Subject: Movable laser welding cell, 150 a year

Hello,

We supply welding equipment to small metalworking shops. Many of them want to weld short runs with a robot in the morning and odd repairs by hand in the afternoon. For them we need a laser welding cell on a cart, with a collaborative six-axis arm. We expect to sell 150 a year.

The laser gives 2 kW. The arm carries 5 kg, welding tool included, and its tool face must reach seams 800 mm from its base axis. Between seams each joint should swing at 180°/s. The tool face follows ISO 9409-1-50-4-M6, because our customers own other tools. Parts often fit badly, so the melted track must be adjustable up to 3 mm wide. Changing between robot and hand welding should take no more than five minutes.

One person rolls the whole cell, as one unit, through aisles 1.3 m wide. It may be 1.8 m long and weigh 450 kg, with the arm folded and the hoses lifted onto the table. Work and fixtures of up to 1,500 N lie on the table, which should be no higher than 1.15 m.

The shops are dry but dusty; IP20 is enough. They have 400 V three-phase outlets for a five-pin 16 A plug to IEC 60309, and the cell may draw 8.2 kW. Shielding gas is argon from the shop's own bottle, at 0.2 bar in the gun. Filler wire is 1.2 mm, on S300 spools to EN ISO 544. One person must be able to change the spool without moving the cell.

The cell works in a laser booth with a switch on its door. The beam must not come on with the door open, or away from the work, in either way of working. An emergency stop must be in reach at the operator's panel and at the laser source, and the arm must hold its position when the power goes.

Regards

**Design reasoning**

## What the brief loads

Three cases size the cell:

- the arm stretched level with 5 kg on it
- 1,500 N on the table
- the heat of a 2 kW laser in a closed cart

The aisle then limits where everything can stand.

## One cart, and where things stand in it

| Choice | Taken | Alternative and why it loses |
|---|---|---|
| Laser source | under the table, right bay | Behind the cart, its 640 mm depth makes 1,150 + 640 = 1,790 mm, and the aisle is 1,300 mm |
| Arm's place | near the front edge, 40 mm behind the frame's face | In the middle of the frame it splits the table, with 575 − 92 = 483 mm clear behind its base; here it is 1,000 − 92 = 908 mm |
| Joints | two module sizes, three of each | Large ones throughout put about 3 × 2.6 kg more at 0.82 m: 63 N m extra at the shoulder, past its rating |
| Welding tool | one hand gun in a clamp | A fixed head plus a hand gun needs two sets of optics, and a beam switch or a fibre replugged in the dust |
| Wire feeder | on a tray that pulls out 600 mm | Fixed, its spool door faces a partition 10 mm away and can't open |

The frame is 1,170 × 930 × 900 mm, mostly of 35 mm square tube. The left bay holds the feeder above a locked cabinet for mains and safety gear. Control box and welding interface stand on the feeder's shelf.

## What the arm asks of each joint

From shoulder axis to the tool's axis the arm measures 425 + 392 + 104 = 921 mm. I take the tool's weight 150 mm ahead of its face. Link masses are estimates.

Shoulder, stretched level with the wrist at its worst angle, so that the tool's weight lies 817 + √(104² + 255²) = 1,092 mm out: (8.5 × 0.21 + 3.7 × 0.64 + 3.2 × 0.84 + 0.6 × 0.94 + 5 × 1.09) × 9.81 = 126 N m.

| Joint | Static need | Rated / peak | Brake at output |
|---|---|---|---|
| Base | none on a level floor | 140 / 204 N m | 200 N m |
| Shoulder | 126 N m | 140 / 204 N m | 200 N m |
| Elbow | 56 N m | 140 / 204 N m | 200 N m |
| Wrist 1 | 15 N m | 24 / 54 N m | 50 N m |
| Wrist 2 | 13 N m | 24 / 54 N m | 50 N m |
| Wrist 3 | small; the barrel lies on its axis | 24 / 54 N m | 50 N m |

Each module has a frameless 48 V motor, a hollow 100:1 strain wave reducer, a spring-applied brake and two encoders. The large motor's 1.8 N m gives 180 N m before losses, so the reducer sets the rating. Its crossed roller bearing takes 258 N m of tilt.

At 225°/s the motor turns at 3,750 rpm, and its back EMF is 393 rad/s × 0.11 = 43 V. Little of the 48 V is left, so full speed comes only with a light load.

## Centring the wave generator

The wave generator is rigid on its shaft and must run true in the reducer. Its seat and both bearing seats are therefore ground together. The brake plate carries the rear bearing and is centred in the stator's bore. Play on each of these two fits is 0.01 mm a side, and the reducer's pilot and the bearing bores lie within a 0.015 mm position zone.

## Couplings a straight driver can reach

Modules and links join by a spigot, radial screws and a dowel in an open slot. A rubber band covers the screws at each output.

The forearm's root has the wrist's diameter but carries the elbow's torque, as bending. If the screws take it all, the outermost of six M3 would see 2 × 204 / (6 × 0.0355) = 1,915 N, or 381 MPa in shear. Of eight M4 it sees at most 1,437 N, or 164 MPa, so the root gets the large coupling's screws.

## A gun for robot and hand

The fibre enters through the handle. A mirror turns the beam into the barrel, and a 150 mm lens focuses it. The mirror swings ±0.8°, which moves the spot about 2 × 150 × 0.014 × 0.93 = 3.9 mm across the seam. A window in a drawer keeps spatter off the lens.

Two knobs free the gun from its clamp, and a dowel puts it back in place. For robot work the focus tube is set back 5 mm, so the nozzle rides clear of the work.

A key selects what lets the beam on:

- **Hand:** the trigger, and a current loop from the insulated nozzle through the work to a clamp.
- **Robot:** two start signals, a sensor that sees the gun in its clamp, and a safe output saying that the nozzle points down inside the zone over the table.

Both also need the fibre plug locked and the booth door shut.

## Getting 5.7 kW of heat out

The source takes 7.7 kW and gives 2 kW of light. Three fans of 8 m³/min move 0.4 m³/s in free air: 5,700 / (1.2 × 1,005 × 0.4) = 12 K of rise, or 24 K at half that flow. The real flow, and whether the source keeps up 2 kW on it, have to be measured.

The left cover stands 10 mm from the divider, so I count only the right cover's 0.06 m² of inlet slots. A baffle round the source's back stops warm air returning, and the rear wall lets it out through 0.16 m².

## Table and stability

The top is 8 mm plate on flat 35 × 20 × 2 mm beams spanning 860 mm. Take 1,500 N at the middle of the least supported beam, shared only with its own strip of plate: 322,500 N mm × 10 / 20,800 mm⁴ = 155 MPa, against 235 MPa. It sinks up to 5 mm, so seams are taught with the work in place.

Arm stretched forward, feeder pulled out and 1,500 N on the front edge tip the cart with about 540 N m. Its own weight holds it with about 1,000 N m.

On the right overhang, 1,500 N at the edge bend a strip of plate twice as wide as the 218 mm it juts out: 1,500 × 218 × 6 / (436 × 8²) = 70 MPa. The right wall is welded to the beam below and holds it up. Tipping that way takes 1,500 × 0.324 = 486 N m, while about 330 kg without the arm, some 0.4 m inside the castors, hold with 1,300 N m.

## Materials and processes at 150 a year

| Pieces | Material | Process, and what it asks |
|---|---|---|
| Joint housings, foot, elbow | aluminium A356 | sand cast round cores, seats milled; 1,200 castings a year |
| Joint caps; bands | PC-ABS; TPE | moulded, 900 of each a year in two sizes; caps have 2.5 mm walls |
| Link tubes, flanges, arm pad | aluminium 6061-T6 | turned, then drilled |
| Rotor shafts | steel 42CrMo4 | turned, nitrided for the seal, ground |
| Gun body, bracket, clamp | aluminium 6061-T6 | milled |
| Nozzle; focus tube; nose | copper; stainless 303; phenolic laminate | turned; the laminate insulates the nozzle |
| Gun shells | PA12 | powder printed; too few for a mould |
| Frame, table | steel S235 | tube sawn and welded; plate laser cut |
| Walls, shelves, cases | steel DC01 | laser cut, bent, powder coated |

Motors, reducers, brakes, encoders, laser module, wire drive, control box and castors are bought.

## Wires inside, hoses outside

A 48 V pair and a four-core lead run from board to board through the hollow shafts and links. The controller's plug sits outside the foot, so the arm can be unplugged while bolted down. Fibre, gas and gun lead hang in a sleeve, because the gun must come off with them.

Both stop buttons open one circuit. It cuts the 48 V, the gate line and the brake line, and drops the laser's contactor.

## Assembly and service

1. Weld the cart, drill it for top and rear wall, and coat it.
2. Clip in the switchgear, screw on the top, slide in source and feeder, and close the rear wall.
3. Build the six modules on the bench, then couple the arm from the base outward and plug its wires.
4. Fit the caps and bands, mount and clamp the gun, and test each stop.

Pulled out, the feeder stands clear of the frame and its spool door opens fully.

## Check against the brief

| Target | Verdict |
|---|---|
| 5 kg | not shown yet: 126 of 140 N m static leaves only a tenth, on estimated link masses, so the links have to be weighed before release. With 5 kg on top of gun and mount I estimate 146 N m: over rated, under peak, so the 5 kg must include them, as the brief has it |
| 800 mm reach | met, 921 mm with the arm level, and about 850 mm with the gun's nozzle down on the table |
| 180°/s | met at light load (225°/s); at full load to be tested |
| Tool face | met: four M6 on a 50 mm circle, a 31.5 mm recess, a 63 mm boss and a 6 mm pin |
| 3 mm track | the spot sweeps up to 3.9 mm; the melted width is to be tested |
| Change in five minutes | to be tested; resetting the focus tube takes a hex key, and the robot's contact finger, which isn't in the model yet, goes on or off |
| 1.3 m aisle, 1.8 m long | met, 1.15 m and 1.63 m over the pendant |
| 450 kg | estimate 350 to 400 kg; to be weighed, and pushed by one person |
| 1,500 N on table | met. The right edge has two hand grips of 180 mm, since one of 410 mm would load the 30 mm rim outside it to 1,500 × 410 / 8 / 320 mm³ = 240 MPa, over 235. Now the rim sees 1,500 × 180 / 8 / 320 = 105 MPa, and the 50 mm bridge between the grips, should it carry a load at the very edge alone, 1,500 × 65 × 6 / (50 × 8²) = 183 MPa |
| Table height | met, 1,044 mm |
| 16 A, 8.2 kW | met: the inlet is a five-pin one to IEC 60309, and the laser's 12 A and the control box's 500 / 230 = 2.2 A make about 14 A on the fullest phase. Arm peaks of 8 A would bring it to 20 A, so while the beam is on, which the laser's control lead reports, the control box holds its draw to 8.2 − 7.7 = 0.5 kW. It cuts the beam if the arm falls behind, since a slow seam burns through; whether seams run within that, and the breaker, are to be tested |
| IP20 | to be tested |
| Argon, wire, spool change | met by layout: the hub takes a 300 × 103 mm spool, and the tray brings the feeder's back 600 − 560 = 40 mm out of the frame; gas flow to be tested |
| Beam interlocks, stops | provided but for one interlock and the height of one stop; each to be tested on every cell. Missed: in robot work the zone over the table stands in for the work, which no sensor sees. An insulated, sprung finger beside the nozzle must ride on the work, and the laser must demand its contact loop with the key at robot too. For hand welding the finger has to come off, or it closes the loop before the nozzle touches; that the loop opens off the work, and stays closed along a seam, has to be tested. The laser's stop sits 212 + 218 = 430 mm above the floor, and ISO 13850 starts at 600 mm: it must move up, onto the frame beside the source |
| Arm holds without power | met at rest, brakes exceed every static need; stopping from full speed is to be tested |

Two weak spots remain. In use the sleeve and wire liner loop about 0.8 m out beside the cart, near the floor, where people can trip over them. A boom on the cart must carry both overhead and fold in for the aisle; its place clear of the arm has to be worked out. The gun's mount gives an estimated 0.014 mm per newton sideways at the nozzle, so a dragging sleeve shifts the seam. The boom must take up that drag, and the shift that is left has to be measured.

## A beam that can't feel the work, hoses underfoot and a stop too low

The model that follows still lacks the finger with its interlock, the boom, and a higher place for the laser's stop. All three hold up the cell's release.

design.py (build123d, millimetres) builds the pieces and their assembly, and ends with product, the parts list, where each made piece names the folder of its shop programs. Its other words: bodies: what moves as one, the first standing still; joins: how the copies of a body hold; joints: a tree, each at 0 in the pose drawn; couples: gears, screws, belts and cables; cables: drawn only; order: each copy with the way it comes from, and how far; show: about six seconds of the product at work; carries: the load of its use; yearly: how many are made in a year; spec: the ratings, loads, sizes and flows of such a product; drives: what moves each axis; tools: tool points with their payload; tolerances: datums, sizes and fits that matter, by piece. Part 1 of 5:

FILE: design.py
"""Collaborative laser welding cell: a six-axis arm with a laser gun, on a cart that holds the source and the wire feeder."""
import functools
from collections import defaultdict, namedtuple
from math import atan2, cos, degrees, hypot, radians, sin, sqrt, tan
from types import SimpleNamespace as Sizes

from build123d import *


# ---------------------------------------------------------------- Arm
UPPER_ARM, FOREARM = 425, 392
ARM_AT = (410, 40)                              # axis of J1 on the table
SWING, SHOULDER, FOREARM_LEAN, WRIST_LEAN, WRIST_TURN, GUN_ROLL = -19, 27, -50, -22, 41, 0
RIM_SLANT = 15                                  # caps part on a plane that rises toward the neck
PLAY, SLIDE, LEAD = 0.02, 0.04, 0.5             # a side: slip fit, the same on large spigots; lead-in chamfer
CENTRE, COAXIAL = 0.01, 0.015                   # what centres a wave generator in its reducer: play a side, and the seats' position zone
CAP_WALL, GASKET, GASKET_GAP, BOARD = 2.5, 3, 2, 1.6  # the foam gasket is squeezed by a third

# A joint module: z runs from the output face toward the cap
LARGE = Sizes(
    name="Large", r=61, axis=82, neck=66, neck_r=56, blend=4, rim=48, top=166, crown=15, start=18, room_r=56.5,
    spigot_r=50, spigot=11, neck_bore=42, coupling=(8, 4), dowel=(4, 10), window=(22, 102, 121),
    flange_r=55, plate=17, band_r=58, flange_screws=(12, 5, 12, 25), flange_pilot=16,
    gear_r=53.5, nose_r=53, race_r=41, cup_r=35, seal=(13, 17, 28, 4), gear_z=(19, 28, 36, 46), pilot=(40, 50), gear_screws=(8, 4, 25, 48.5),
    bearing=(15, 21, 7), bearings_z=(52, 91), tube=(11, 9.5), shaft_bore=11.75,
    stator=(50, 63, 89), gap_r=30, rotor_bore=17, collar_r=19,
    seat=93, plate_top=101, plate_screws=53, brake=(34, 16, 30), post_r=45, board_r=50, board_z=136, hole_r=11, post_top=155.6,
    wire=2.5, phase=2.2, poles=(5, 3.5), plug=23, bend=12, rated=140, peak=204)
WRIST = Sizes(
    name="Wrist", r=43, axis=58, neck=46, neck_r=40, blend=2.5, rim=35, top=132, crown=11, start=14.5, room_r=39,
    spigot_r=35.5, spigot=8.5, neck_bore=29.5, coupling=(6, 3), dowel=(3, 8), window=(16, 76, 86),
    flange_r=39, plate=13.5, band_r=41, flange_screws=(8, 4, 10, 17), flange_pilot=10,
    gear_r=38, nose_r=30, race_r=24, cup_r=24, seal=(8.5, 11.5, 21.5, 3), gear_z=(15, 22, 28, 35), pilot=(28, 38), gear_screws=(6, 3, 20, 34),
    bearing=(10, 16, 7), bearings_z=(40, 68), tube=(7, 5.5), shaft_bore=7.5,
    stator=(32, 50, 67), gap_r=19, rotor_bore=11.5, collar_r=13,
    seat=70, plate_top=77, plate_screws=35.5, brake=(24, 12, 20.5), post_r=30, board_r=34.5, board_z=107, hole_r=7, post_top=123.6,
    wire=1.5, phase=1.4, poles=(2.5, 2.5), plug=17, bend=9, rated=24, peak=54)
RATIO, SPEED = 100, 225
END_FLOAT = 0.3                                 # between the brake plate and both stator and rear bearing
POSTS, BRAKE_SCREWS, PLATE_SCREWS = (60, 180, 300), (0, 120, 240), (30, 150, 210, 330)  # degrees from the neck
LEAD_HOLE, LEAD_BORE, LEAD_SLOT = 90, 7, 3       # where the motor leads pass the brake plate, degrees from the neck; they slip in from its rim
TUBE_STOP, RING_HUB, RING_DISC = 1.5, 4.5, 1.5  # lip under the cable tube; heights of an encoder ring's hub and disc
TUBE_MOUTH = 1.4                                # the lip is rounded where the twisting leads leave it
TUBE_SEAT, TUBE_PRESS = 6, 0.02                 # height of the output flange's hub; the cable tube's oversize in it, a side
BEARING_LIP, HEAD_SKIRT = 1.75, (1.5, 3)        # the lip behind a shaft bearing; wall of the encoder head's skirt, and its lap on the brake
BUS_WIRE, BUS_LANE, PLUG_TOP = 2.4, -2.5, 8.5   # the four-core bus lead, its place beside the power pair; height of a standing plug

PAD_R, PAD, PAD_BORE = 92, 33, 45               # riser under the foot
FOOT_R, FOOT, FOOT_SKIRT, FOOT_WALL, FOOT_SOLE = 92, 100, 40, 5, 14
FOOT_BOLTS, FOOT_SCOOP, FOOT_RECESS = 80, 15, 60
PAD_DOWELS, FOOT_DOWEL = (54, 234), 144         # degrees on the bolt circle: two dowels in the table locate the pad, one in the pad clocks the foot
LOCATING_SLOT = (8, 6 + 2 * PLAY, 8)            # length, width and depth of the radial slot in which a 6 mm dowel clocks a centred piece
SOCKET_Z, SOCKET_X, SOCKET_R, SOCKET_SCREWS, FOOT_TURN = 50, 96, 25, 13, -30
SOCKET_BARREL, SOCKET_MOUTH = 14, (7, 19)       # the M23 socket's length in the foot's wall; where its thread starts and ends
PLUG_KNEE, PLUG_LEG = 37, 40                    # the angled plug: from the socket's flange to its leg, and the leg's length
TUBE_R, TUBE_BORE, FLARE = 43, 39, 26           # upper arm
FOREARM_R, FOREARM_BORE = 40, 35
# The forearm's root carries the elbow's torque: on the wrist's diameter, it has the length, wall and screws of a large coupling
FOREARM_ROOT = Sizes(spigot_r=WRIST.spigot_r, spigot=LARGE.spigot, neck_bore=WRIST.spigot_r - (LARGE.spigot_r - LARGE.neck_bore), coupling=LARGE.coupling, dowel=WRIST.dowel)
ELBOW_DROP, ELBOW_NECK, ELBOW_DEPTH, ELBOW_WALL = 44, 64, 100, 5
TOOL_R, TOOL_FACE, TOOL_RING, TOOL_BOSS = 43, 47, (31, 36, 39), 31.5  # ISO 9409-1-50-4-M6 face
TOOL_BOLTS, TOOL_DOWEL, TOOL_RECESS, TOOL_BOARD_Z, TOOL_POSTS = 25, 180, 15.75, 19, 20

# ---------------------------------------------------------------- Gun and mount: x toward the nozzle, z up, from the tool flange's face
ADAPTER_R, ADAPTER, LEG_SEAT, LEG_SCREWS = 33, 25, 27, (7, 18)
COLLAR_R, COLLAR, GRIP_R, GRIP_END, GRIP_SCREWS, HEAD_WELL = 39, 52, 23, 157, 28.5, (9, 5)  # the last is a counterbore for an M5 head
BRACKET, BRACKET_ARM, BRACKET_PAD, BRACKET_KNEE = 25, 24, 20, 16  # its thickness; depths of its arm and its pad; radius of its knee
LEG_SLOT, LEG_TONGUE, LEG_HEADS, BRACKET_DROP, BRACKET_SCREWS = 22, (21.9, 5), 63, 77, (72, 90)
GUN_X, GUN_LENGTH, GUN_WIDTH = 171, 273, 36.5   # the rest is from the gun's rear end
MIRROR_X, RAKE = 68, 22                         # the handle's axis meets the barrel's at the mirror
OPTICS, OPTICS_HALF, OPTICS_TALL, OPTICS_BOSS = (36, 152), 15, 16, 40
LENS_X, BARREL_X, GAS_X, COLLIMATOR = 125, 139, 143.5, 33  # the collimator's seat is down the handle
DRAWER_X, DRAWER_HALF, DRAWER_LID, DRAWER_SCREW_X = 132.5, 12.2, (130, 14.7, 4), 147  # the window's drawer; its lid's start, half width and thickness
DRAWER_MOUTH, DRAWER_GASKET = 0.4, (1.5, 1)     # lead-in of its pocket; the gasket under its lid, free and squeezed
WINDOW_X, WINDOW, APERTURE, WINDOW_RING = 134.7, (20, 2), 12, (20.5, 17.8, 1.9)  # the window's seat; the threaded ring: thread, bore, thickness
SEAL_RING, SEAL_GROOVE = (14, 1.5), (2, 1.15)   # the O-ring under the window; width and depth of its groove
FOCUS_X = LENS_X + 150.5                        # the beam's waist: 2.5 beyond the nozzle when that is drawn out to slide on the work, in hand welding
STAND_OFF = 5                                   # on the robot the focus tube is set back by this, and the nozzle rides clear of the work
HANDLE_R, HANDLE_END, CLAMP, CLAMP_HALF, CLAMP_BEVEL, CLAMP_SCREWS = 15, 104, (64, 98), 26, 6, 20.5
GUIDE_T, GUIDE_AIM, GUIDE_ROLL, NOSE_END, NOZZLE_X, WIRE_SLOT = 3, 20, 25, 190, 252, 2.2  # rolled so that the liner passes the trigger

# ---------------------------------------------------------------- Cart: x from the left wall, y from the front posts
WIDTH, DEPTH, HEIGHT = 1170, 930, 900
CASTOR, CASTOR_PAD, FLOOR_T, TOP_T, SKIN, SHEET = 125, 8, 3, 8, 1.5, 2
DECK = CASTOR + CASTOR_PAD + FLOOR_T
TABLE = DECK + HEIGHT + TOP_T
TUBE, FLAT_TUBE, TUBE_WALL, TUBE_CORNER = 35, 20, 2, 3
MIDDLE, SHELF = 640, 428                        # left face of the middle posts; top of the shelf's rails
BEAMS, BEAM_SCREWS = (0, 262, 543, MIDDLE, WIDTH - TUBE), (60, 200, DEPTH - 110)
BEAM_HOLE, BEAM_WAY = 9, 20                     # the top's M6 screws float 1.5 in the beams; the holes by which their heads go in
BEARERS, REAR_SCREWS = (55.5, 324, 558), (60, HEIGHT / 2, HEIGHT - 60)  # under the shelf; up each rear post
LEDGE, EAVES, NOSE, CLIP, SLOT = 20, 110, 218, (158, 305), 35
TOP_BREAK, BRUSHED = 0.5, 0.3                   # chamfer on the top's edges and holes; radius to which the cut edges of sheet metal are brushed
CASTORS, CASTOR_BOLTS, WHEEL_R, WHEEL_W, TRAIL = (70, 50), (72, 48), 37.5, 30, 36
CASTOR_TURNS = (-6, -12, 100, 100)
PARTITION, PARTITION_Y = 270, (60, 560)
CABINET_AT, CABINET = (60, 44, DECK + TUBE), (572, 430, 175)
DOOR_LOCK, DOOR_SCREWS = (478, 67), ((169, 132), (274, 132))
PENDANT_AT, PENDANT_TILT, PENDANT = (-166, 192, 792), 47, (225, 295, 45)
HOOKS, HOOK_T, HOOK_FOOT, HOOK_PLATE = (130, 312), 3, 635, (100, 630, 345, 840)  # the rear hook stands under the pendant's stop
HOOK_TAB = (20, 45, 10)                         # from and to along the pendant's slope, and depth in its back
HANGER_AT, HANGER = (690, 900), (60, 88, 35)    # for the pendant's lead: its middle and its arm's underside on the left wall; width, reach and lip
COIL_R, COIL_PITCH, COIL_TURNS = 150, 12, 4.5   # with its two tails, 5 m of lead
INTERFACE_AT, INTERFACE = (200, 250), (140, 300, 545)
CONTROL_AT, CONTROL = (355, 738), (410, 306, 292)
BUSH = 20                                       # radius of the holes that cables pass
TRAY, TRAY_TRAVEL = (276, 26, 606, 552), 600    # the feeder's pull-out tray
RUNNER, RUNNER_Y, RUNNER_X = (53, 550, 19), 32, (353, 529)  # its telescopic slides: width, length and height; their front end; their middles
BAFFLE_Y = 651                                  # parts the laser's inlets from its exhaust

# The two cases: x from their middle, y from the front
CASE_SLANT, CASE_RETURN, CHEEK, BAR_R = 19, 40, 33, 17.5
LASER = Sizes(name="Laser", body="cart", at=(872, 8, 212), half=163, stand=25, lip=54, depth=640, height=536, knee=330, chin=44, feet=(125, (95, 560)))
FEEDER = Sizes(name="Feeder", body="tray", at=(441, 60, 466), half=137, stand=20, lip=44, depth=500, height=370, knee=199, chin=0, feet=(95, (70, 430)))
SCREEN, SCREEN_UP, STATUS_BAR, STOP_AT, KEY_AT = (226, 160), 112, (254, 22, 311), (-63, 218), (-66, 151)
VENT_AT, VENT_TIP, VENT_SLOT, VENT_PITCH = (430, 264), (230, 232), (88, 10), (100, 16)
FANS, FAN, FAN_HOLES, TUNNEL = [(-62, z) for z in (74, 215, 356)], 140, 124.5, (150, 599, 427)  # the heat sink's tunnel: its mouth, its end at the fans, its top
LASER_PORTS, FIBRE_AT = {"mains": (115, 110), "work": (115, 190), "control": (115, 270), "feeder": (115, 350), "gas": (115, 430)}, (34, 110)
KEYPAD, KEYPAD_UP, ROCKER_AT, OUTLET_AT = (204, 130), 88, (88, 126), (-84, 64)
SPINE_X, DRIVE_Y, FEEDER_GLAND = -20, 130, (70, 320)
SPOOL_AT, SPOOL_R, SPOOL_WIDTH, SPOOL_PIN, HUB_FLANGE = (342, 185), 150, 103, 44.5, 12  # EN ISO 544 S300
WIRE_LIP, LATCH_AT, TAB_SCREWS = 28, (70, 58), (105, 82)  # floor and roof at the spool door; the right cover's front screws, up the face and up the slant
ROLLS, GUIDE_GAP, GUIDE_BORE = 32, 6.5, 1.15    # half the distance between the nips; from a nip to the tip of a wire guide; the guides' inner radius

# ---------------------------------------------------------------- Shared features
PITCH = {2.5: 0.45, 3: 0.5, 4: 0.7, 5: 0.8, 6: 1, 8: 1.25, 10: 1.5, 12: 1.75, 20.5: 0.5, 22: 1.5, 23: 1, 32: 1.5}
CLEAR = {2.5: 2.9, 3: 3.4, 4: 4.5, 5: 5.5, 6: 6.6, 8: 9}
SINK = 2.24                                     # ISO 10642 head, in diameters
UP, DOWN, RIGHT, LEFT, BACK, FRONT = (0, 0, 1), (0, 0, -1), (1, 0, 0), (-1, 0, 0), (0, 1, 0), (0, -1, 0)
ON_END = (Align.CENTER, Align.CENTER, Align.MIN)
Drilled = namedtuple("Drilled", "at along d depth tap thread sink ream", defaults=(0, 0, 0, False))


def polar(r, angle, z=0):
    return (r * cos(radians(angle)), r * sin(radians(angle)), z)


def around(count, first=0):
    return [first + 360 * k / count for k in range(count)]


def facing(at, way):
    """A place at a point, with its z along a direction."""
    return Plane(origin=at, z_dir=way).location


def tapped(at, along, m, thread, through=False):
    """A tapped hole, drilled three pitches past its thread; in a through hole, drill and tap run out."""
    return Drilled(at, along, round((m - PITCH[m]) * 20) / 20, thread + (5 if through else 3) * PITCH[m], m, thread + 2.5 * PITCH[m] * through)


def outline(points, plane=Plane.XY):
    """A closed sketch. A third number at a corner rounds it, or chamfers it if negative."""
    flat = [p[:2] for p in points]
    turn = sum(a[0] * b[1] - b[0] * a[1] for a, b in zip(flat, flat[1:] + flat[:1]))
    with BuildSketch(plane) as sketch:
        Polygon(*(flat if turn > 0 else flat[::-1]), align=None)
        for x, y, size in (p for p in points if len(p) > 2 and p[2]):
            corner = sketch.vertices().sort_by_distance((x, y, 0))[0]
            fillet(corner, size) if size > 0 else chamfer(corner, -size)
    return sketch.sketch


def turned(points, mode=Mode.ADD):
    """Revolves a half section of (r, z) corners about z."""
    revolve(outline(points, Plane.XZ), Axis.Z, mode=mode)


def rod(r, at, along, length, mode=Mode.ADD):
    with Locations(facing(at, along)):
        Cylinder(r, length, align=ON_END, mode=mode)


def block(low, high, mode=Mode.ADD):
    with Locations(tuple((a + b) / 2 for a, b in zip(low, high))):
        Box(*(abs(b - a) for a, b in zip(low, high)), mode=mode)


@functools.cache
def drill_form(d, depth, tap, thread, sink):
    r, wide = d / 2, (tap or d) / 2
    mouth = [(sink / 2 + 1, -1), (wide, sink / 2 - wide)] if sink else [(wide, -1)]
    step = [(wide, thread), (r, thread)] if tap else []
    with BuildPart() as form:
        turned([(0, -1), *mouth, *step, (r, depth), (0, depth + 0.6 * r)])
    return form.part


def drill(holes):
    add([drill_form(h.d, h.depth, h.tap, h.thread, h.sink).moved(facing(h.at, h.along)) for h in holes], mode=Mode.SUBTRACT)


def shifted(points, by, closed=False):
    """A polyline moved to its left."""
    out = []
    for k, p in enumerate(points):
        runs = [(points[i - 1], points[i % len(points)]) for i in (k, k + 1) if closed or 0 < i < len(points)]
        left = [Vector(a[1] - b[1], b[0] - a[0]).normalized() for a, b in runs]
        move = (left[0] + left[-1]) * (by / (1 + left[0].dot(left[-1])))
        out.append((p[0] + move.X, p[1] + move.Y))
    return out


def bent_section(points, t, r, plane):
    """The section of a bent strip whose metal lies left of the points; r is the inner radius."""
    left = [0, *(1 if (b[0] - a[0]) * (c[1] - b[1]) > (b[1] - a[1]) * (c[0] - b[0]) else -1 for a, b, c in zip(points, points[1:], points[2:])), 0]
    radius = lambda turn: turn and (r + t if turn > 0 else r)
    return outline([(*p, radius(s)) for p, s in zip(points, left)] + [(*p, radius(-s)) for p, s in zip(shifted(points, t), left)][::-1], plane)


def tray(points, t, flanges, place=Location()):
    """A sheet on the place's XY, anticlockwise, with flanges {edge: (angle, length)} bent up at a radius of t and mitred."""
    runs = [Vector(*b) - Vector(*a) for a, b in zip(points, points[1:] + points[:1])]
    with BuildPart() as sheet:
        extrude(outline(points), t)
        for k, (angle, length) in flanges.items():
            edge, end = Plane(origin=(*points[k], 2 * t), x_dir=runs[k], z_dir=UP), runs[k].length
            gaps = [0.6 * (i % len(runs) in flanges) for i in (k - 1, k + 1)]
            flare = [bool(gap) * length * cos(radians(angle)) * tan(radians(runs[k].get_angle(runs[i % len(runs)])) / 2) for gap, i in zip(gaps, (k - 1, k + 1))]
            root = outline([(gaps[0], -2 * t), (end - gaps[1], -2 * t), (end - gaps[1], -t), (gaps[0], -t)], Plane(edge.location * Plane.XZ.location))
            revolve(root, Axis(edge.origin, -edge.x_dir), angle)
            leaf = Plane(edge.location * Rot(-angle, 0, 0) * Pos(0, 0, -2 * t))
            extrude(outline([(gaps[0], 0), (gaps[0] - flare[0], -length), (end - gaps[1] + flare[1], -length), (end - gaps[1], 0)], leaf), t)
    return sheet.part.moved(place)


def rectangle(x0, y0, x1, y1):
    return [(x0, y0), (x1, y0), (x1, y1), (x0, y1)]


def slab(plane, at, size, corner, depth, mode=Mode.ADD):
    """A rounded rectangle on a plane, extruded."""
    with BuildSketch(plane) as sketch:
        with Locations(at):
            RectangleRounded(*size, corner)
    extrude(sketch.sketch, depth, mode=mode)


def pierce(r, points, along, length=12):
    """Cut holes through a sheet."""
    for p in points:
        rod(r, Vector(*p) - Vector(*along) * (length / 2), along, length, Mode.SUBTRACT)


def make_ring(inner, outer, z0, z1):
    with BuildPart() as ring:
        turned([(inner, z0), (outer, z0), (outer, z1), (inner, z1)])
    return ring.part


# ---------------------------------------------------------------- Standard parts
def key_socket(across, top, depth):
    with BuildSketch(Plane.XY.offset(top)) as hexagon:
        RegularPolygon(across / 2, 6, major_radius=False)
    extrude(hexagon.sketch, -depth, mode=Mode.SUBTRACT)


def make_cap_screw(d, length):
    """ISO 4762."""
    head, key = {2.5: (4.5, 2), 3: (5.5, 2.5), 4: (7, 3), 5: (8.5, 4), 6: (10, 5), 8: (13, 6)}[d]
    with BuildPart() as screw:
        turned([(0, -length), (d / 2, -length, -0.1 * d), (d / 2, 0), (head / 2, 0), (head / 2, d, -0.08 * d), (0, d)])
        key_socket(key, d, 0.55 * d)
    return screw.part


def make_button_screw(d, length):
    """ISO 7380."""
    head, key = {3: (5.7, 2), 4: (7.6, 2.5), 5: (9.5, 3), 6: (10.5, 4), 8: (14, 5)}[d]
    with BuildPart() as screw:
        turned([(0, -length), (d / 2, -length, -0.1 * d), (d / 2, 0), (head / 2, 0), (head / 2, 0.1 * d), (0.38 * head, 0.38 * d), (0.24 * head, 0.55 * d), (0, 0.55 * d)])
        key_socket(key, 0.55 * d, 0.33 * d)
    return screw.part


def make_flanged_screw(length):
    """ISO 7380-2, M6."""
    with BuildPart() as screw:
        turned([(0, -length), (3, -length, -0.6), (3, 0), (6.8, 0), (6.8, 1.2), (5, 1.2), (4, 2.4), (2.5, 3.3), (0, 3.3)])
        key_socket(4, 3.3, 2)
    return screw.part


def make_sunk_screw(d, length):
    """ISO 10642."""
    head = SINK * d / 2
    with BuildPart() as screw:
        turned([(0, -length), (d / 2, -length, -0.1 * d), (d / 2, d / 2 - head), (head, 0), (0, 0)])
        key_socket({3: 2, 4: 2.5, 5: 3, 6: 4}[d], 0, 0.4 * d)
    return screw.part


def make_set_screw(d, length):
    """ISO 4026."""
    with BuildPart() as screw:
        turned([(0, -length), (d / 2, -length, -0.15 * d), (d / 2, 0), (0, 0)])
        key_socket(d / 2, 0, 0.5 * d)
    return screw.part


def make_tapping_screw(d, length):
    with BuildPart() as screw:
        turned([(0, -length), (0.1 * d, -length), (d / 2, 0.8 * d - length), (d / 2, 0), (0.95 * d, 0), (0.95 * d, 0.8 * d, 0.45 * d), (0, 0.8 * d)])
    return screw.part


def make_dowel(d, length):
    """ISO 2338."""
    with BuildPart() as pin:
        turned([(0, 0), (d / 2, 0, -0.3), (d / 2, length, -0.3), (0, length)])
    return pin.part


def hexagon(across, height):
    with BuildSketch() as flats:
        RegularPolygon(across / 2, 6, major_radius=False)
    extrude(flats.sketch, height)


def make_lock_nut(d):
    """ISO 10511."""
    across, body, height = {4: (7, 3.2, 5), 5: (8, 4.7, 6.2), 6: (10, 5.2, 7)}[d]
    with BuildPart() as nut:
        hexagon(across, body)
        turned([(0, body), (0.47 * across, body), (0.4 * across, height), (0, height)])
        rod(d / 2, (0, 0, 0), UP, height, Mode.SUBTRACT)
    return nut.part


CLINCH = {3: (2.1, 3.15, 1.5), 4: (2.7, 3.95, 2)}  # radius of shank and of body, height


def make_clinch_nut(d):
    shank, body, height = CLINCH[d]
    with BuildPart() as nut:
        turned([(d / 2, -0.9), (shank, -0.9), (shank, 0), (body, 0), (body, height), (d / 2, height)])
    return nut.part


def make_post(length, stud=6):
    """Hexagon spacer M3, 5.5 across flats, stud below and thread above."""
    with BuildPart() as post:
        hexagon(5.5, length)
        rod(1.5, (0, 0, 0), DOWN, stud)
        rod(1.5, (0, 0, length), DOWN, min(8, length - 1), Mode.SUBTRACT)
    return post.part


# ---------------------------------------------------------------- Coupling: a spigot in a socket, radial screws, and a dowel in an open slot
def coupling_angles(j):
    return around(j.coupling[0], 180 / j.coupling[0])


def spigot_holes(j, place=Location()):
    """Tapped holes and the dowel hole of a spigot that stands on the place's z."""
    wall, z = j.spigot_r - j.neck_bore, j.spigot / 2
    holes = [tapped(polar(j.spigot_r, a, z), polar(-1, a), j.coupling[1], wall, through=True) for a in coupling_angles(j)]
    return moved_holes([*holes, Drilled(polar(j.spigot_r, 180, z), (1, 0, 0), j.dowel[0], wall + 2, ream=True)], place)


def socket_holes(j, r, place=Location()):
    """Countersunk holes through a socket of outer radius r."""
    m, z, wall = j.coupling[1], j.spigot / 2, r - j.spigot_r + 1
    return moved_holes([Drilled(polar(r, a, z), polar(-1, a), CLEAR[m], wall, sink=round(SINK * m + 0.4, 1)) for a in coupling_angles(j)], place)


def dowel_way(j):
    """Width of the slot by which a socket slides over the spigot's dowel, and the centre of its round end."""
    return j.dowel[0] + 0.1, j.spigot / 2 + 0.3


def dowel_slot(j, place=Location()):
    width, end = dowel_way(j)
    with BuildSketch(Plane(place * Plane.YZ.offset(0.5 - j.spigot_r).location)) as slot:
        SlotCenterToCenter(2 * end, width, rotation=90)
    extrude(slot.sketch, -10, mode=Mode.SUBTRACT)


def locating_slot(r, angle):
    """In a face at z = 0. It holds the dowel sideways only, so the dowel's distance from the centre may scatter."""
    length, width, depth = LOCATING_SLOT
    with BuildSketch() as slot:
        with PolarLocations(r, 1, angle):
            SlotOverall(length, width)
    extrude(slot.sketch, depth, mode=Mode.SUBTRACT)
    extrude(slot.sketch.moved(Pos(0, 0, LEAD)), -LEAD, taper=-45, mode=Mode.SUBTRACT)


def moved_holes(holes, place):
    return [h._replace(at=point(place, h.at), along=way(place, h.along)) for h in holes]


def point(place, p):
    return [round(v, 3) for v in (place * Pos(*p)).position]


def way(place, d):
    return [round(v, 6) for v in (place * Pos(*d)).position - place.position]


def spigot_section(j, z=0):
    """The outside of a spigot, from its shoulder at z to the mouth of its bore."""
    return [(j.spigot_r - SLIDE, z), (j.spigot_r - SLIDE, z + j.spigot, -LEAD), (j.neck_bore, z + j.spigot)]


def neck_place(j):
    """On the neck's shoulder: z points out of the neck, x toward the cap."""
    return Plane(origin=(j.neck, 0, j.axis), x_dir=UP, z_dir=(1, 0, 0)).location


def rim_plane(j, lift=0):
    return Plane(origin=(0, 0, j.axis + j.rim), x_dir=(cos(radians(RIM_SLANT)), 0, sin(radians(RIM_SLANT))), z_dir=(-sin(radians(RIM_SLANT)), 0, cos(radians(RIM_SLANT)))).offset(lift)


def rim_top(j):
    return j.axis + j.rim + j.r * tan(radians(RIM_SLANT))


# ---------------------------------------------------------------- Joint module
@functools.cache
def housing_skin(j_name):
    """Barrel and neck, blended, with square ends."""
    j = MODULES[j_name]
    with BuildPart() as skin:
        Cylinder(j.r, j.top, align=ON_END, rotation=(0, 0, 180))
        with Locations(neck_place(j) * Pos(0, 0, -j.neck)):
            Cylinder(j.neck_r, j.neck + j.spigot, align=ON_END)
        fillet([e for e in skin.edges() if e.geom_type not in (GeomType.CIRCLE, GeomType.LINE)], j.blend)
    return skin.part


def housing_bores(j):
    """Radius and floor of each bore: those cut from the output end, and those from the cap end."""
    ball_r, web = j.bearing[1], j.bearings_z[0] + j.bearing[2]
    return ([(j.gear_r + 0.5, j.gear_z[3]), j.pilot],
            [(j.room_r, j.seat), (j.stator[0], j.stator[1]), (j.stator[0] - 4, web), (ball_r, j.bearings_z[0]), (ball_r - BEARING_LIP, j.pilot[1])])


def housing_holes(j):
    count, m, _, r = j.gear_screws
    return ([tapped(polar(r, a, j.gear_z[3]), UP, m, 8.5) for a in around(count, 180 / count)],
            [tapped(polar(j.plate_screws, a, j.seat), DOWN, 3, 7) for a in PLATE_SCREWS])


@functools.cache
def neck_room(j_name):
    """The cored pocket in the neck, and the window from it for the wires."""
    j = MODULES[j_name]
    width, z0, z1 = j.window
    with BuildPart() as room:
        rod(j.neck_bore, (0.8 * j.r, 0, j.axis), (1, 0, 0), j.neck + j.spigot + 20 - 0.8 * j.r)
        rod(j.r, (0, 0, 0), UP, j.top, Mode.SUBTRACT)
        with BuildSketch(Plane.YZ.offset(j.room_r - 8)):
            with Locations((0, (z0 + z1) / 2)):
                RectangleRounded(width, z1 - z0, 4)
        extrude(amount=j.r - j.room_r + 10)
    return room.part


def make_housing(j):
    (gear, pilot), (room, stator, relief, ball, eye) = housing_bores(j)
    with BuildPart() as neck_end:
        turned([(j.r + 5, 0), *spigot_section(j)[:2], (0, j.spigot), (0, j.spigot + 5), (j.r + 5, j.spigot + 5)])
    with BuildPart() as housing:
        add(housing_skin(j.name))
        add(neck_end.part.moved(neck_place(j)), mode=Mode.SUBTRACT)
        split(bisect_by=rim_plane(j), keep=Keep.BOTTOM)
        turned([(0, -1), (j.r + 1, -1), (j.r + 1, j.start), (gear[0], j.start), gear, (pilot[0], gear[1], -LEAD), pilot, eye,
                (eye[0], ball[1]), ball, (ball[0], relief[1], -LEAD), relief, (relief[0], stator[1]), stator, (stator[0], room[1], -LEAD), room, (room[0], j.top), (0, j.top)], Mode.SUBTRACT)
        add(neck_room(j.name), mode=Mode.SUBTRACT)
        for holes in (*housing_holes(j), spigot_holes(j, neck_place(j))):
            drill(holes)
    return housing.part


def cap_section(j, wall=0):
    low = j.axis + j.rim - j.r * tan(radians(RIM_SLANT)) - 3
    return [(0, low), (j.r + 0.7 - wall, low), (j.r - 0.5 - wall, j.top - wall, j.crown - wall), (0, j.top - wall)]


def cap_well(j):
    """Half section of the well that sinks a cap screw down to its post."""
    return [(0, j.post_top + 2), (3.3, j.post_top + 2), (3.6, j.top + 1), (0, j.top + 1)]


def make_cap_room(j):
    """The hollow of a cap, round its three bosses."""
    with BuildPart() as boss:
        turned([(0, j.post_top), (5.2, j.post_top, 0.8), (5.6, j.top), (0, j.top)])
    with BuildPart() as room:
        turned(cap_section(j, CAP_WALL))
        add([boss.part.moved(Pos(polar(j.post_r, a))) for a in POSTS], mode=Mode.SUBTRACT)
    return room.part


def make_cap_wells(j):
    with BuildPart() as well:
        turned([(0, j.post_top), (1.7, j.post_top), (1.75, j.post_top + 2), *cap_well(j)[1:]])
    return [well.part.moved(Pos(polar(j.post_r, a))) for a in POSTS]


def make_cap(j):
    with BuildPart() as cap:
        turned(cap_section(j))
        add([make_cap_room(j), *make_cap_wells(j)], mode=Mode.SUBTRACT)
        split(bisect_by=rim_plane(j, GASKET_GAP), keep=Keep.TOP)
    return cap.part


def make_gasket(j):
    """An oval ring, to suit the slanted rim."""
    with BuildPart() as gasket:
        for r, mode in ((j.r - 0.2, Mode.ADD), (j.room_r + 0.5, Mode.SUBTRACT)):
            with BuildSketch():
                Ellipse(r / cos(radians(RIM_SLANT)), r)
            extrude(amount=GASKET, mode=mode)
    return gasket.part


def band_bore(j):
    return round(0.98 * j.flange_r, 1)


def make_band(j):
    """Stretched over the coupling's screws; it closes the running gap."""
    with BuildPart() as band:
        turned([(band_bore(j), 0), (j.band_r, 0, 0.6), (j.band_r + 0.2, j.start - 3), (j.band_r + 0.2, j.start - 0.4, 0.6), (band_bore(j), j.start - 0.4)])
    return band.part


def flange_holes(j):
    count, m, _, r = j.flange_screws
    return [Drilled(polar(r, a, j.spigot + 0.5), UP, CLEAR[m], j.plate - j.spigot) for a in around(count, 30)] + socket_holes(j, j.flange_r)


def make_output_flange(j, holes=True):
    floor, (seat, bore) = j.spigot + 0.5, j.tube
    with BuildPart() as flange:
        turned([(j.spigot_r, 0, -LEAD), (j.flange_r, 0, -0.3), (j.flange_r, j.plate, -LEAD), (j.flange_pilot - PLAY, j.plate), (j.flange_pilot - PLAY, j.plate + TUBE_SEAT, -LEAD),
                (seat, j.plate + TUBE_SEAT, -LEAD), (seat, floor + TUBE_STOP), (bore, floor + TUBE_STOP), (bore, floor, TUBE_MOUTH), (j.spigot_r, floor)])
        if holes:
            dowel_slot(j)
            drill(flange_holes(j))
    return flange.part


def encoder_z(j):
    """Undersides of the motor ring, the read head and the output ring's disc."""
    z = j.plate_top + j.brake[1] + 0.5
    head = z + RING_HUB + RING_DISC + 0.5
    return z, head, head + BOARD + 0.5


def make_cable_tube(j):
    """Pressed into the output flange, so that it runs true. It carries the output's angle up to its encoder ring, and keeps the wires off the rotor."""
    (outside, bore), z0, z1 = j.tube, j.spigot + 0.5 + TUBE_STOP, encoder_z(j)[2] + RING_DISC + RING_HUB
    seat, hub = outside + TUBE_PRESS, j.plate + TUBE_SEAT
    with BuildPart() as tube:
        turned([(bore, z0, -0.3), (seat, z0, -0.3), (seat, hub), (outside - PLAY, hub + 1), (outside - PLAY, z1, -0.3), (bore, z1, -0.3)])
    return tube.part


def bearing_seats(j):
    """Radius of the rotor shaft's two ground seats, and where each starts and ends."""
    (front, rear), width = j.bearings_z, j.bearing[2]
    return j.bearing[0] + 0.004, (j.gear_z[3] + 1, front + width), (rear, j.plate_top + 1)


def seal_land(j):
    """Where the nitrided and ground land under the inner lip seal starts and ends."""
    return j.seal[2] - 1, j.gear_z[2] + 1


def shaft_flats(j):
    """Distance of the two flats from the axis, and where each starts and ends: one drives the wave generator, the other brake disc and motor ring."""
    _, front, rear = bearing_seats(j)
    return j.seal[0] + 0.1, (seal_land(j)[1], front[0]), (rear[1], encoder_z(j)[0] + RING_HUB + RING_DISC)


def generator_seat(j):
    """Radius of the wave generator's seat, and where it starts and ends. It is ground with the bearings' seats, so that it runs true."""
    return j.bearing[0] - 1 - CENTRE, shaft_flats(j)[1]


def make_rotor_shaft(j, stock=0, flats=True):
    (ground, front, rear), (flat, *spans), (start, step) = bearing_seats(j), shaft_flats(j), seal_land(j)
    seat, land, hub, end, collar = ground + stock, j.seal[0] + stock / 2, j.bearing[0] - 1 - PLAY, spans[1][1], j.stator[1] + 2
    wave = generator_seat(j)[0] + stock
    with BuildPart() as shaft:
        turned([(j.shaft_bore, start), (land, start, -0.4), (land, step),                                     # inner lip seal
                (wave, step + wave - land), (wave, front[0]),                                                 # wave generator
                (seat, front[0], -0.3 - stock), (seat, front[1]), (j.rotor_bore, front[1]),                   # front bearing
                (j.rotor_bore, front[1] + 1), (j.collar_r, front[1] + 1), (j.collar_r, collar),
                (j.rotor_bore - PLAY, collar), (j.rotor_bore - PLAY, rear[0], -0.3),                          # magnet ring
                (seat, rear[0]), (seat, rear[1], -0.3 - stock),                                               # rear bearing
                (hub, rear[1]), (hub, end, -0.3), (j.shaft_bore, end)])                                       # brake hub, encoder ring
        for z0, z1 in spans * flats:
            block((-flat, -hub, z0), (-hub - 1, hub, z1), Mode.SUBTRACT)
    return shaft.part


def lead_hole(j, z=0):
    return polar(j.brake[0] + LEAD_BORE / 2 + 1, LEAD_HOLE, z)


def brake_plate_holes(j):
    """The posts' threads end above the spigot, so that the tap can't swell it."""
    top = j.plate_top
    through = lambda r, angles: [tapped(polar(r, a, top), DOWN, 3, top - j.stator[2], through=True) for a in angles]
    return ([Drilled(polar(j.plate_screws, a, top), DOWN, CLEAR[3], top - j.seat + 1) for a in PLATE_SCREWS]
            + through(j.brake[2], BRAKE_SCREWS) + [h._replace(thread=top - j.seat) for h in through(j.post_r, POSTS)]
            + [Drilled(lead_hole(j, top), DOWN, LEAD_BORE, top - j.stator[2] + 1)])


def make_brake_plate(j, holes=True):
    """Carries the rear bearing, and centres the brake in its eye. It is itself centred in the stator's bore, and bears on the housing's shoulder only."""
    ball_r, floor, face = j.bearing[1], j.bearings_z[1] + j.bearing[2] + END_FLOAT, j.stator[2] + END_FLOAT
    with BuildPart() as plate:
        turned([(ball_r, face, -LEAD), (j.stator[0] - CENTRE, face, -LEAD), (j.stator[0] - CENTRE, j.seat), (j.room_r - 0.3, j.seat),
                (j.room_r - 0.3, j.plate_top, -0.3), (ball_r - BEARING_LIP, j.plate_top, -0.3), (ball_r - BEARING_LIP, floor), (ball_r, floor)])
        if holes:
            drill(brake_plate_holes(j))
            block((-LEAD_SLOT / 2, lead_hole(j)[1], face), (LEAD_SLOT / 2, j.room_r, j.plate_top), Mode.SUBTRACT)
    return plate.part


def make_lead_grommet():
    """Slit, so that it goes round leads that carry their plug."""
    r = LEAD_BORE / 2
    with BuildPart() as grommet:
        turned([(r - 1, 1), (r + 0.8, 1, 0.4), (r + 0.8, 0), (r + 0.1, 0), (r + 0.1, -7.5, -0.3), (r - 1, -7.5)])
    return grommet.part


def board_holes(j):
    return [polar(j.post_r, a)[:2] for a in POSTS]


def plugs(j):
    """The sockets of a drive board, all on top: the middle of each one's pins. Those for power and motor lie flat, with their plugs' tails at the board's edges."""
    tail, eye, rim = j.board_r - 0.8 * j.wire - 1.3, j.hole_r + 1, (j.board_r + j.room_r) / 2
    return {"neck power": (tail - j.plug, 1 + j.poles[0] / 2), "tube power": (0, -eye - j.plug), "wrist power": (-eye - WRIST.plug, 0), "motor": (0, tail - j.plug),
            "neck bus": (rim - 15.5, -j.poles[0] - 6), "tube bus": polar(j.hole_r + 9, 145 if j is LARGE else 175)[:2],
            "brake": polar(rim - 10, 247)[:2], "encoder": polar(rim - 13, 218)[:2]}


def peg_holes(j):
    """Of the Nano-Fit sockets, which stand on two pegs 7.2 ahead of their pins."""
    sockets = [("wrist power", 0, 1.25)] if j is LARGE else [("neck power", 0, 1.25), ("tube power", 90, 1.25), ("motor", 90, 2.5)]
    return [point(Pos(plugs(j)[name]) * Rot(0, 0, heading), (7.2, side * half, 0)) for name, heading, half in sockets for side in (-1, 1)]


def make_drive_board(j):
    with BuildPart() as board:
        with BuildSketch():
            Circle(j.board_r)
            Circle(j.hole_r, mode=Mode.SUBTRACT)
            with Locations(*board_holes(j)):
                Circle(1.6, mode=Mode.SUBTRACT)
            with Locations(*map(tuple, peg_holes(j))):
                Circle(0.85, mode=Mode.SUBTRACT)
        extrude(amount=BOARD)
    return board.part


# The bought parts of a module, sized like those of the catalogues
def gear_screw_holes(j):
    count, m, _, r = j.gear_screws
    for a in around(count, 180 / count):
        rod(CLEAR[m] / 2, polar(r, a), UP, j.gear_z[3] + 1, Mode.SUBTRACT)


def make_outer_race(j):
    (nose, flange, back, _), (count, m, _, r) = j.gear_z, j.gear_screws
    with BuildPart() as race:
        turned([(j.race_r + 3, nose), (j.nose_r, nose, -LEAD), (j.nose_r, flange), (j.gear_r, flange), (j.gear_r, back), (j.race_r + 0.05, back), (j.race_r + 0.05, nose + 3), (j.race_r + 3, nose + 3)])
        gear_screw_holes(j)
        for a in around(count, 180 / count):
            rod(0.95 * m, polar(r, a, nose), UP, flange - nose, Mode.SUBTRACT)
    return race.part


def make_lip_seal(j):
    return make_ring(j.race_r, j.race_r + 3, j.gear_z[0], j.gear_z[0] + 3)


def make_inner_seal(j):
    """Keeps the reducer's grease out of the hollow shaft."""
    land, outside, z, width = j.seal
    return make_ring(land, outside, z, z + width)


def make_inner_race(j):
    (count, m, _, r), (_, seal_r, seal_z, _), top = j.flange_screws, j.seal, j.gear_z[2] - 3
    with BuildPart() as race:
        turned([(j.flange_pilot, j.plate, -LEAD), (j.race_r, j.plate, -LEAD), (j.race_r, top), (seal_r, top), (seal_r, seal_z), (j.flange_pilot, seal_z)])
        for a in around(count, 30):
            rod(m / 2, polar(r, a, j.plate), UP, 9, Mode.SUBTRACT)
    return race.part


def make_circular_spline(j):
    back, seat = j.gear_z[2:]
    with BuildPart() as ring:
        turned([(j.cup_r - 0.7, back), (j.gear_r, back), (j.gear_r, seat), (j.pilot[0] - PLAY, seat), (j.pilot[0] - PLAY, seat + 2.5, -LEAD), (j.cup_r - 0.7, seat + 2.5)])
        gear_screw_holes(j)
    return ring.part


def make_flexspline(j):
    z, r = j.gear_z[2] - 3, j.cup_r - 1
    with BuildPart() as cup:
        turned([(j.flange_pilot, z), (r, z, 1), (r, j.gear_z[3] + 1), (r - 1, j.gear_z[3] + 1), (r - 1, z + 2), (j.flange_pilot, z + 2)])
    return cup.part


def bore_flat(j, z0, z1):
    """Makes a D of a bore that sits on the rotor shaft."""
    flat, bore = shaft_flats(j)[0] + PLAY, j.bearing[0] - 1
    half = (bore ** 2 - flat ** 2) ** 0.5
    block((-flat, -half, z0), (-bore, half, z1))


def make_wave_generator(j):
    z0, z1 = shaft_flats(j)[1]
    with BuildPart() as generator:
        add(make_ring(j.bearing[0] - 1, j.cup_r - 2.1, z0, z1))
        bore_flat(j, z0, z1)
    return generator.part


def make_bearing_ring(j, outer):
    bore, outside, width = j.bearing
    return make_ring(bore + 2, outside, 0, width) if outer else make_ring(bore, bore + 1.9, 0, width)


def make_stator(j):
    """Laminations with potted end turns, 18 slots."""
    r, z0, z1 = j.stator
    with BuildPart() as stator:
        turned([(j.gap_r + 0.5, z0 + 2), (r - 4, z0 + 2), (r - 4, z0), (r - PLAY, z0, -LEAD), (r - PLAY, z1), (r - 1.5, z1), (r - 1.5, z1 - 2), (j.gap_r + 0.5, z1 - 2)])
        with Locations((0, 0, j.stator[1])):
            with PolarLocations(j.gap_r + 1, 18):
                Box(3, 1.5, z1 - z0, align=ON_END, mode=Mode.SUBTRACT)
    return stator.part


def make_magnet_ring(j):
    return make_ring(j.rotor_bore, j.gap_r, j.stator[1] + 2, j.stator[2] - 2)


def make_brake_body(j):
    """Its spigot enters the brake plate's eye, and its outside is the pilot of the encoder head."""
    (r, height, screws), z, bore = j.brake, j.plate_top, j.bearing[0] + 2
    spigot, end = j.bearing[1] - BEARING_LIP - PLAY, j.bearings_z[1] + j.bearing[2] + 0.5
    with BuildPart() as body:
        turned([(bore, end), (spigot, end, -0.3), (spigot, z), (r, z), (r, z + height, -1), (bore, z + height), (bore, z + 5.2), (screws - 2.5, z + 5.2), (screws - 2.5, z + 2.8), (bore, z + 2.8)])
        for a in BRAKE_SCREWS:
            rod(CLEAR[3] / 2, polar(screws, a, z), UP, height, Mode.SUBTRACT)
    return body.part


def make_brake_disc(j):
    """Its hub lies between the shaft's shoulder and the motor ring."""
    z, top, bore, r = j.plate_top, encoder_z(j)[0], j.bearing[0] - 1, j.brake[2] - 3
    with BuildPart() as disc:
        turned([(bore, z + 1), (bore + 2.5, z + 1), (bore + 2.5, z + 3), (r, z + 3), (r, z + 5), (bore + 2.5, z + 5), (bore + 2.5, top), (bore, top)])
        bore_flat(j, z + 1, top)
    return disc.part


def ring_screw(j, output):
    """An encoder ring's set screw: the radius that its tip bears on, the ring's bore, and its height. It faces the low side of the housing's rim."""
    motor, _, disc = encoder_z(j)
    return (j.tube[0] - PLAY, j.tube[0], disc + RING_DISC + RING_HUB / 2) if output else (shaft_flats(j)[0], j.bearing[0] - 1, motor + RING_HUB / 2)


def make_encoder_ring(j, output):
    (motor, _, disc), (_, bore, screw), r = encoder_z(j), ring_screw(j, output), j.brake[2] - 4
    track = disc if output else motor + RING_HUB
    with BuildPart() as ring:
        add([make_ring(bore, r, track, track + RING_DISC), make_ring(bore, bore + 4, screw - RING_HUB / 2, screw + RING_HUB / 2)])
        rod(1.5, (0, 0, screw), LEFT, bore + 5, Mode.SUBTRACT)
    return ring.part


def make_encoder_head(j):
    """Reads the motor ring below it and the output ring above. It has no bearing and touches nothing that turns; its skirt centres it on the brake."""
    z, foot, eye, pilot, (wall, lap) = encoder_z(j)[1], j.plate_top + j.brake[1], j.tube[0] + 1, j.brake[0] + PLAY, HEAD_SKIRT
    with BuildPart() as head:
        turned([(eye, z), (pilot, z), (pilot, foot - lap), (j.brake[0] + wall, foot - lap), (j.brake[0] + wall, z + BOARD), (eye, z + BOARD)])
        for a in BRAKE_SCREWS:
            rod(3, polar(j.brake[2], a, foot), UP, z - foot)
            rod(CLEAR[3] / 2, polar(j.brake[2], a, foot), UP, z + 2 - foot, Mode.SUBTRACT)
    return head.part


MODULES = {j.name: j for j in (LARGE, WRIST)}


# ---------------------------------------------------------------- Foot and links
def pad_holes():
    return ([Drilled(polar(FOOT_BOLTS, a, PAD), DOWN, CLEAR[8], PAD + 1) for a in around(4, 45)]
            + [Drilled(polar(FOOT_BOLTS, FOOT_DOWEL, PAD), DOWN, 6, 8, sink=7, ream=True), Drilled(polar(FOOT_BOLTS, PAD_DOWELS[0]), UP, 6 + PLAY, 9, sink=7, ream=True)])


def make_arm_pad(holes=True):
    with BuildPart() as pad:
        turned([(PAD_BORE, 0, -1), (PAD_R, 0, -1), (PAD_R, PAD, -1), (FOOT_RECESS - SLIDE, PAD), (FOOT_RECESS - SLIDE, PAD + 4, -1), (PAD_BORE, PAD + 4, -1)])
        if holes:
            drill(pad_holes())
            locating_slot(FOOT_BOLTS, PAD_DOWELS[1])
    return pad.part


def foot_outside():
    return [(FOOT_R, 0), (FOOT_R - 1, FOOT_SKIRT + 8, 45), (LARGE.neck_r + 1, FOOT - 6, 8), (LARGE.neck_r + 0.8, FOOT)]


@functools.cache
def foot_room():
    """The cored hollow: it follows the bell and passes round the bolt pockets and into the connector's boss."""
    r, bore = FOOT_R - 1 - FOOT_WALL, LARGE.neck_bore
    with BuildPart() as room:
        turned([(0, -20), (FOOT_RECESS - 2, -20), (FOOT_RECESS - 2, 8), (r, 8, 5), (r, FOOT_SKIRT + 6, 40), (bore, FOOT - 2, 3), (bore, FOOT + 32), (0, FOOT + 32)])
        foot_scoops(FOOT_SCOOP + FOOT_WALL, 0)
        rod(SOCKET_R - FOOT_WALL, (0, 0, SOCKET_Z), (1, 0, 0), SOCKET_X - 12)
    return room.part


def foot_holes():
    corners = [(y, SOCKET_Z + z) for y in (-SOCKET_SCREWS, SOCKET_SCREWS) for z in (-SOCKET_SCREWS, SOCKET_SCREWS)]
    return ([Drilled((SOCKET_X, 0, SOCKET_Z), (-1, 0, 0), 22, 14)] + [tapped((SOCKET_X, y, z), (-1, 0, 0), 3, 6) for y, z in corners]
            + spigot_holes(LARGE, Pos(0, 0, FOOT)))


def foot_scoops(r=FOOT_SCOOP, floor=FOOT_SOLE):
    with BuildSketch(Plane.XY.offset(floor)) as scoops:
        with PolarLocations(FOOT_BOLTS + FOOT_SCOOP, 4, 45):
            SlotCenterToCenter(2 * FOOT_SCOOP, 2 * r)
    extrude(scoops.sketch, FOOT, mode=Mode.SUBTRACT)


def foot_bolt_holes():
    return [Drilled(polar(FOOT_BOLTS, a, FOOT_SOLE), DOWN, CLEAR[8], FOOT_SOLE + 1) for a in around(4, 45)]

def make_foot():
    with BuildPart() as foot:
        turned([(0, 5), (FOOT_RECESS, 5), (FOOT_RECESS, 0, -LEAD), *foot_outside(), *spigot_section(LARGE, FOOT)[:2], (0, FOOT + LARGE.spigot)])
        rod(SOCKET_R, (FOOT_RECESS, 0, SOCKET_Z), (1, 0, 0), SOCKET_X - FOOT_RECESS)
        add(foot_room(), mode=Mode.SUBTRACT)
        foot_scoops()
        drill(foot_bolt_holes() + foot_holes())
        locating_slot(FOOT_BOLTS, FOOT_DOWEL)
    return foot.part


def make_foot_socket():
    """Square-flange M23 socket on z; the arm's wires are crimped into its back."""
    seat, end = SOCKET_MOUTH
    with BuildPart() as socket:
        with BuildSketch():
            RectangleRounded(34, 34, 4)
            with GridLocations(2 * SOCKET_SCREWS, 2 * SOCKET_SCREWS, 2, 2):
                Circle(CLEAR[3] / 2, mode=Mode.SUBTRACT)
        extrude(amount=3)
        turned([(0, -SOCKET_BARREL), (10.5, -SOCKET_BARREL, -LEAD), (10.5, 3), (13.5, 3), (13.5, seat), (11.5, seat), (11.5, end, -LEAD), (0, end)])
    return socket.part


def make_arm_plug():
    """Angled M23 plug on the controller's cable; a hand turns its coupling nut beside the foot"""
    seat, end = SOCKET_MOUTH
    with BuildPart() as leg:
        turned([(0, 0), (10.5, 0), (10.5, PLUG_LEG - 14), (11.5, PLUG_LEG - 14), (11.5, PLUG_LEG - 6), (7, PLUG_LEG), (0, PLUG_LEG)])
    with BuildPart() as plug:
        turned([(11.5, seat), (14, seat, -LEAD), (14, end + 5, -1), (11.5, end + 5), (11.5, PLUG_KNEE + 12, 4), (0, PLUG_KNEE + 12), (0, end + 1), (11.5, end + 1)])
        add(leg.part.moved(facing((0, 0, PLUG_KNEE), LEFT)))
    return plug.part


UPPER_TUBE = UPPER_ARM - 2 * LARGE.neck
FOREARM_TUBE = FOREARM - ELBOW_NECK - WRIST.neck


def far_end(length):
    return Pos(0, 0, length) * Rot(180, 0, 0)


def tube_holes(j, r, length, far=None):
    return socket_holes(j, r) + socket_holes(far or j, r, far_end(length))


def both_ends(half, length):
    return half + [(p[0], length - p[1], *p[2:]) for p in half[::-1]]


def make_upper_tube(holes=True):
    j, cuff = LARGE, LARGE.spigot + 3
    outside = [(j.neck_r, 0, -LEAD), (j.neck_r, cuff, 3), (TUBE_R, cuff + FLARE - 8, 25)]
    inside = [(j.spigot_r, 0, -LEAD), (j.spigot_r, j.spigot + 1), (TUBE_BORE, j.spigot + 17)]
    with BuildPart() as tube:
        turned(both_ends(outside, UPPER_TUBE) + both_ends(inside, UPPER_TUBE)[::-1])
        if holes:
            dowel_slot(j), dowel_slot(j, far_end(UPPER_TUBE))
            drill(tube_holes(j, j.neck_r, UPPER_TUBE))
    return tube.part


def make_forearm_tube(holes=True):
    j = FOREARM_ROOT
    inside = [(j.spigot_r, 0, -LEAD), (j.spigot_r, j.spigot + 1), (FOREARM_BORE, j.spigot + 1)]
    with BuildPart() as tube:
        turned(both_ends([(FOREARM_R, 0, -0.3)], FOREARM_TUBE) + both_ends(inside, FOREARM_TUBE)[::-1])
        if holes:
            dowel_slot(j), dowel_slot(WRIST, far_end(FOREARM_TUBE))
            drill(tube_holes(j, FOREARM_R, FOREARM_TUBE, WRIST))
    return tube.part


ELBOW_NECK_PLACE = Plane(origin=(ELBOW_NECK, 0, -ELBOW_DROP), x_dir=DOWN, z_dir=(1, 0, 0)).location


def elbow_holes():
    return spigot_holes(LARGE) + spigot_holes(FOREARM_ROOT, ELBOW_NECK_PLACE)


def elbow_dome(wall, barrel):
    """Revolves the round end, and the barrel above it."""
    r, z = LARGE.r + 1 - wall, LARGE.r + 1 - ELBOW_DEPTH
    with BuildSketch(Plane.XZ) as section:
        with Locations((0, z)):
            Circle(r)
            Rectangle(2 * r, 2 * r, align=(Align.MAX, Align.CENTER), mode=Mode.SUBTRACT)
            Rectangle(2 * r, 2 * r, align=(Align.CENTER, Align.MIN), mode=Mode.SUBTRACT)
        add(outline([(0, z), (r, z), *barrel]))
    revolve(section.sketch.rotate(Axis.Z, 180), Axis.Z)


@functools.cache
def elbow_skin():
    with BuildPart() as skin:
        elbow_dome(0, [(LARGE.r + 1, -16, 60), (LARGE.band_r - 1, 0), (0, 0)])
        rod(FOREARM_R, (0, 0, -ELBOW_DROP), (1, 0, 0), ELBOW_NECK)
    return skin.part


@functools.cache
def elbow_room():
    r = LARGE.r + 1 - ELBOW_WALL
    with BuildPart() as room:
        elbow_dome(ELBOW_WALL, [(r, -18, 8), (LARGE.neck_bore, -4, 4), (LARGE.neck_bore, LARGE.spigot + 20), (0, LARGE.spigot + 20)])
        rod(FOREARM_ROOT.neck_bore, (0, 0, -ELBOW_DROP), (1, 0, 0), ELBOW_NECK + FOREARM_ROOT.spigot + 20)
    return room.part


def make_spigot(j):
    with BuildPart() as spigot:
        turned([(j.neck_bore, 0), *spigot_section(j)])
    return spigot.part


def make_elbow():
    with BuildPart() as elbow:
        add(elbow_skin())
        add(elbow_room(), mode=Mode.SUBTRACT)
        add([make_spigot(LARGE), make_spigot(FOREARM_ROOT).moved(ELBOW_NECK_PLACE)])
        drill(elbow_holes())
    return elbow.part


# The tool flange lies on the negative z of J6's output; its button faces -x
TOOL_BUTTON_Z, TOOL_PORT_Z, TOOL_PORT_ANGLE = -13, -13, 270
LAMPS, LAMP_R, LAMP_DIP = (20, 200), 14.5, 30   # two lamps under the board shine through slanted holes into the light ring
LIGHT_HOLE, LIGHT_SPOT = 3.2, (4.2, 1.5)        # each hole starts on a spot face under the ring: its diameter and depth


def light_holes():
    (ring0, ring1, ring_r), (run, rise, _), sunk = TOOL_RING, polar(1, LAMP_DIP), LIGHT_SPOT[1]
    return [Drilled(polar(ring_r - sunk * run, a, sunk * rise - (ring0 + ring1) / 2), polar(-run, a, rise), LIGHT_HOLE, 20) for a in LAMPS]


def tool_flange_holes():
    floor = -TOOL_BOARD_Z - 6
    return ([tapped(polar(TOOL_BOLTS, a, -TOOL_FACE), UP, 6, 12) for a in around(4, 45)] + [Drilled(polar(TOOL_BOLTS, TOOL_DOWEL, -TOOL_FACE), UP, 6, 8, ream=True)]
            + [tapped(polar(TOOL_POSTS, a, floor), DOWN, 3, 7) for a in (90, 270)]
            + [Drilled(polar(TOOL_R, 180, TOOL_BUTTON_Z), RIGHT, 12, 17, ream=True), Drilled(polar(TOOL_R, TOOL_PORT_ANGLE, TOOL_PORT_Z), polar(-1, TOOL_PORT_ANGLE), 8, 17, ream=True)]
            + light_holes() + spigot_holes(WRIST))


def make_tool_flange(holes=True):
    ring0, ring1, ring_r = TOOL_RING
    floor = -TOOL_BOARD_Z - 6
    with BuildPart() as flange:
        turned([(0, -TOOL_FACE + 6), (TOOL_RECESS, -TOOL_FACE + 6), (TOOL_RECESS, -TOOL_FACE, -LEAD), (TOOL_BOSS, -TOOL_FACE, -LEAD), (TOOL_BOSS, -ring1 - 5),
                (ring_r - 0.03, -ring1 - 5, -2), (ring_r - 0.03, -ring0), (TOOL_R, -ring0, -LEAD), (TOOL_R, 0, -1), *spigot_section(WRIST), (WRIST.neck_bore, floor), (0, floor)])
        if holes:
            drill(tool_flange_holes())
            for h in light_holes():
                rod(LIGHT_SPOT[0] / 2, h.at, -Vector(*h.along), 2 * LIGHT_SPOT[1], Mode.SUBTRACT)
    return flange.part


def make_light_ring():
    ring0, ring1, ring_r = TOOL_RING
    with BuildPart() as ring:
        turned([(ring_r, -ring0), (TOOL_R - 0.5, -ring0), (TOOL_R - 0.5, -ring1, -1), (ring_r, -ring1)])
    return ring.part


TOOL_BOARD_R = 27
TOOL_PLUGS = {"power": (0, -5), "bus": (0, 6), "button": (-19, 0), "port": (13, 14)}
TOOL_POLES = 3.96                               # pitch of the JST VH power socket


def make_tool_board():
    with BuildPart() as board:
        with BuildSketch():
            Circle(TOOL_BOARD_R)
            with Locations((0, TOOL_POSTS), (0, -TOOL_POSTS)):
                Circle(1.6, mode=Mode.SUBTRACT)
        extrude(amount=BOARD)
    return board.part


def make_guide_button():
    """Hand-guiding key on its saddle, in the tool flange's frame."""
    with BuildPart() as button:
        with BuildSketch(Plane.YZ.offset(-TOOL_R - 7)):
            with Locations((0, TOOL_BUTTON_Z - 1)):
                RectangleRounded(30, 24, 6)
        extrude(amount=12)
        fillet(button.faces().sort_by(Axis.X)[0].edges(), 2.5)
        rod(TOOL_R, (0, 0, 0), DOWN, TOOL_FACE, Mode.SUBTRACT)
        rod(6 - PLAY, (-TOOL_R - 9, 0, TOOL_BUTTON_Z), (1, 0, 0), 21)
    return button.part


def make_tool_port():
    """M8 six-pole socket, on z from the flange's outside."""
    with BuildPart() as port:
        turned([(0, -13), (4 - PLAY, -13), (4 - PLAY, 0), (5.5, 0), (5.5, 3), (4.5, 3), (4.5, 6, -0.5), (0, 6)])
    return port.part


# ---------------------------------------------------------------- Gun mount
ALONG = Rot(0, 90, 0)                           # lays a turned piece along the barrel; its x points down
HANDLE_AT = Plane(origin=(MIRROR_X, 0, 0), x_dir=(cos(radians(RAKE)), 0, -sin(radians(RAKE))), z_dir=(-sin(radians(RAKE)), 0, -cos(radians(RAKE)))).location
GUN_DOWEL = sum(CLAMP) / 2                      # one dowel through bracket, saddle and handle puts the gun back in its place
SENSOR, SENSOR_ANGLE, SENSOR_Z, SENSOR_GAP = (6.5, 25), 135, 71, 0.3  # in the saddle; it tells the controller that the gun is in its clamp


def on_handle(ahead, down, shift=0):
    """(x, z) of a point given from the handle's axis."""
    x, _, z = point(HANDLE_AT, (ahead, 0, down))
    return x + shift, z
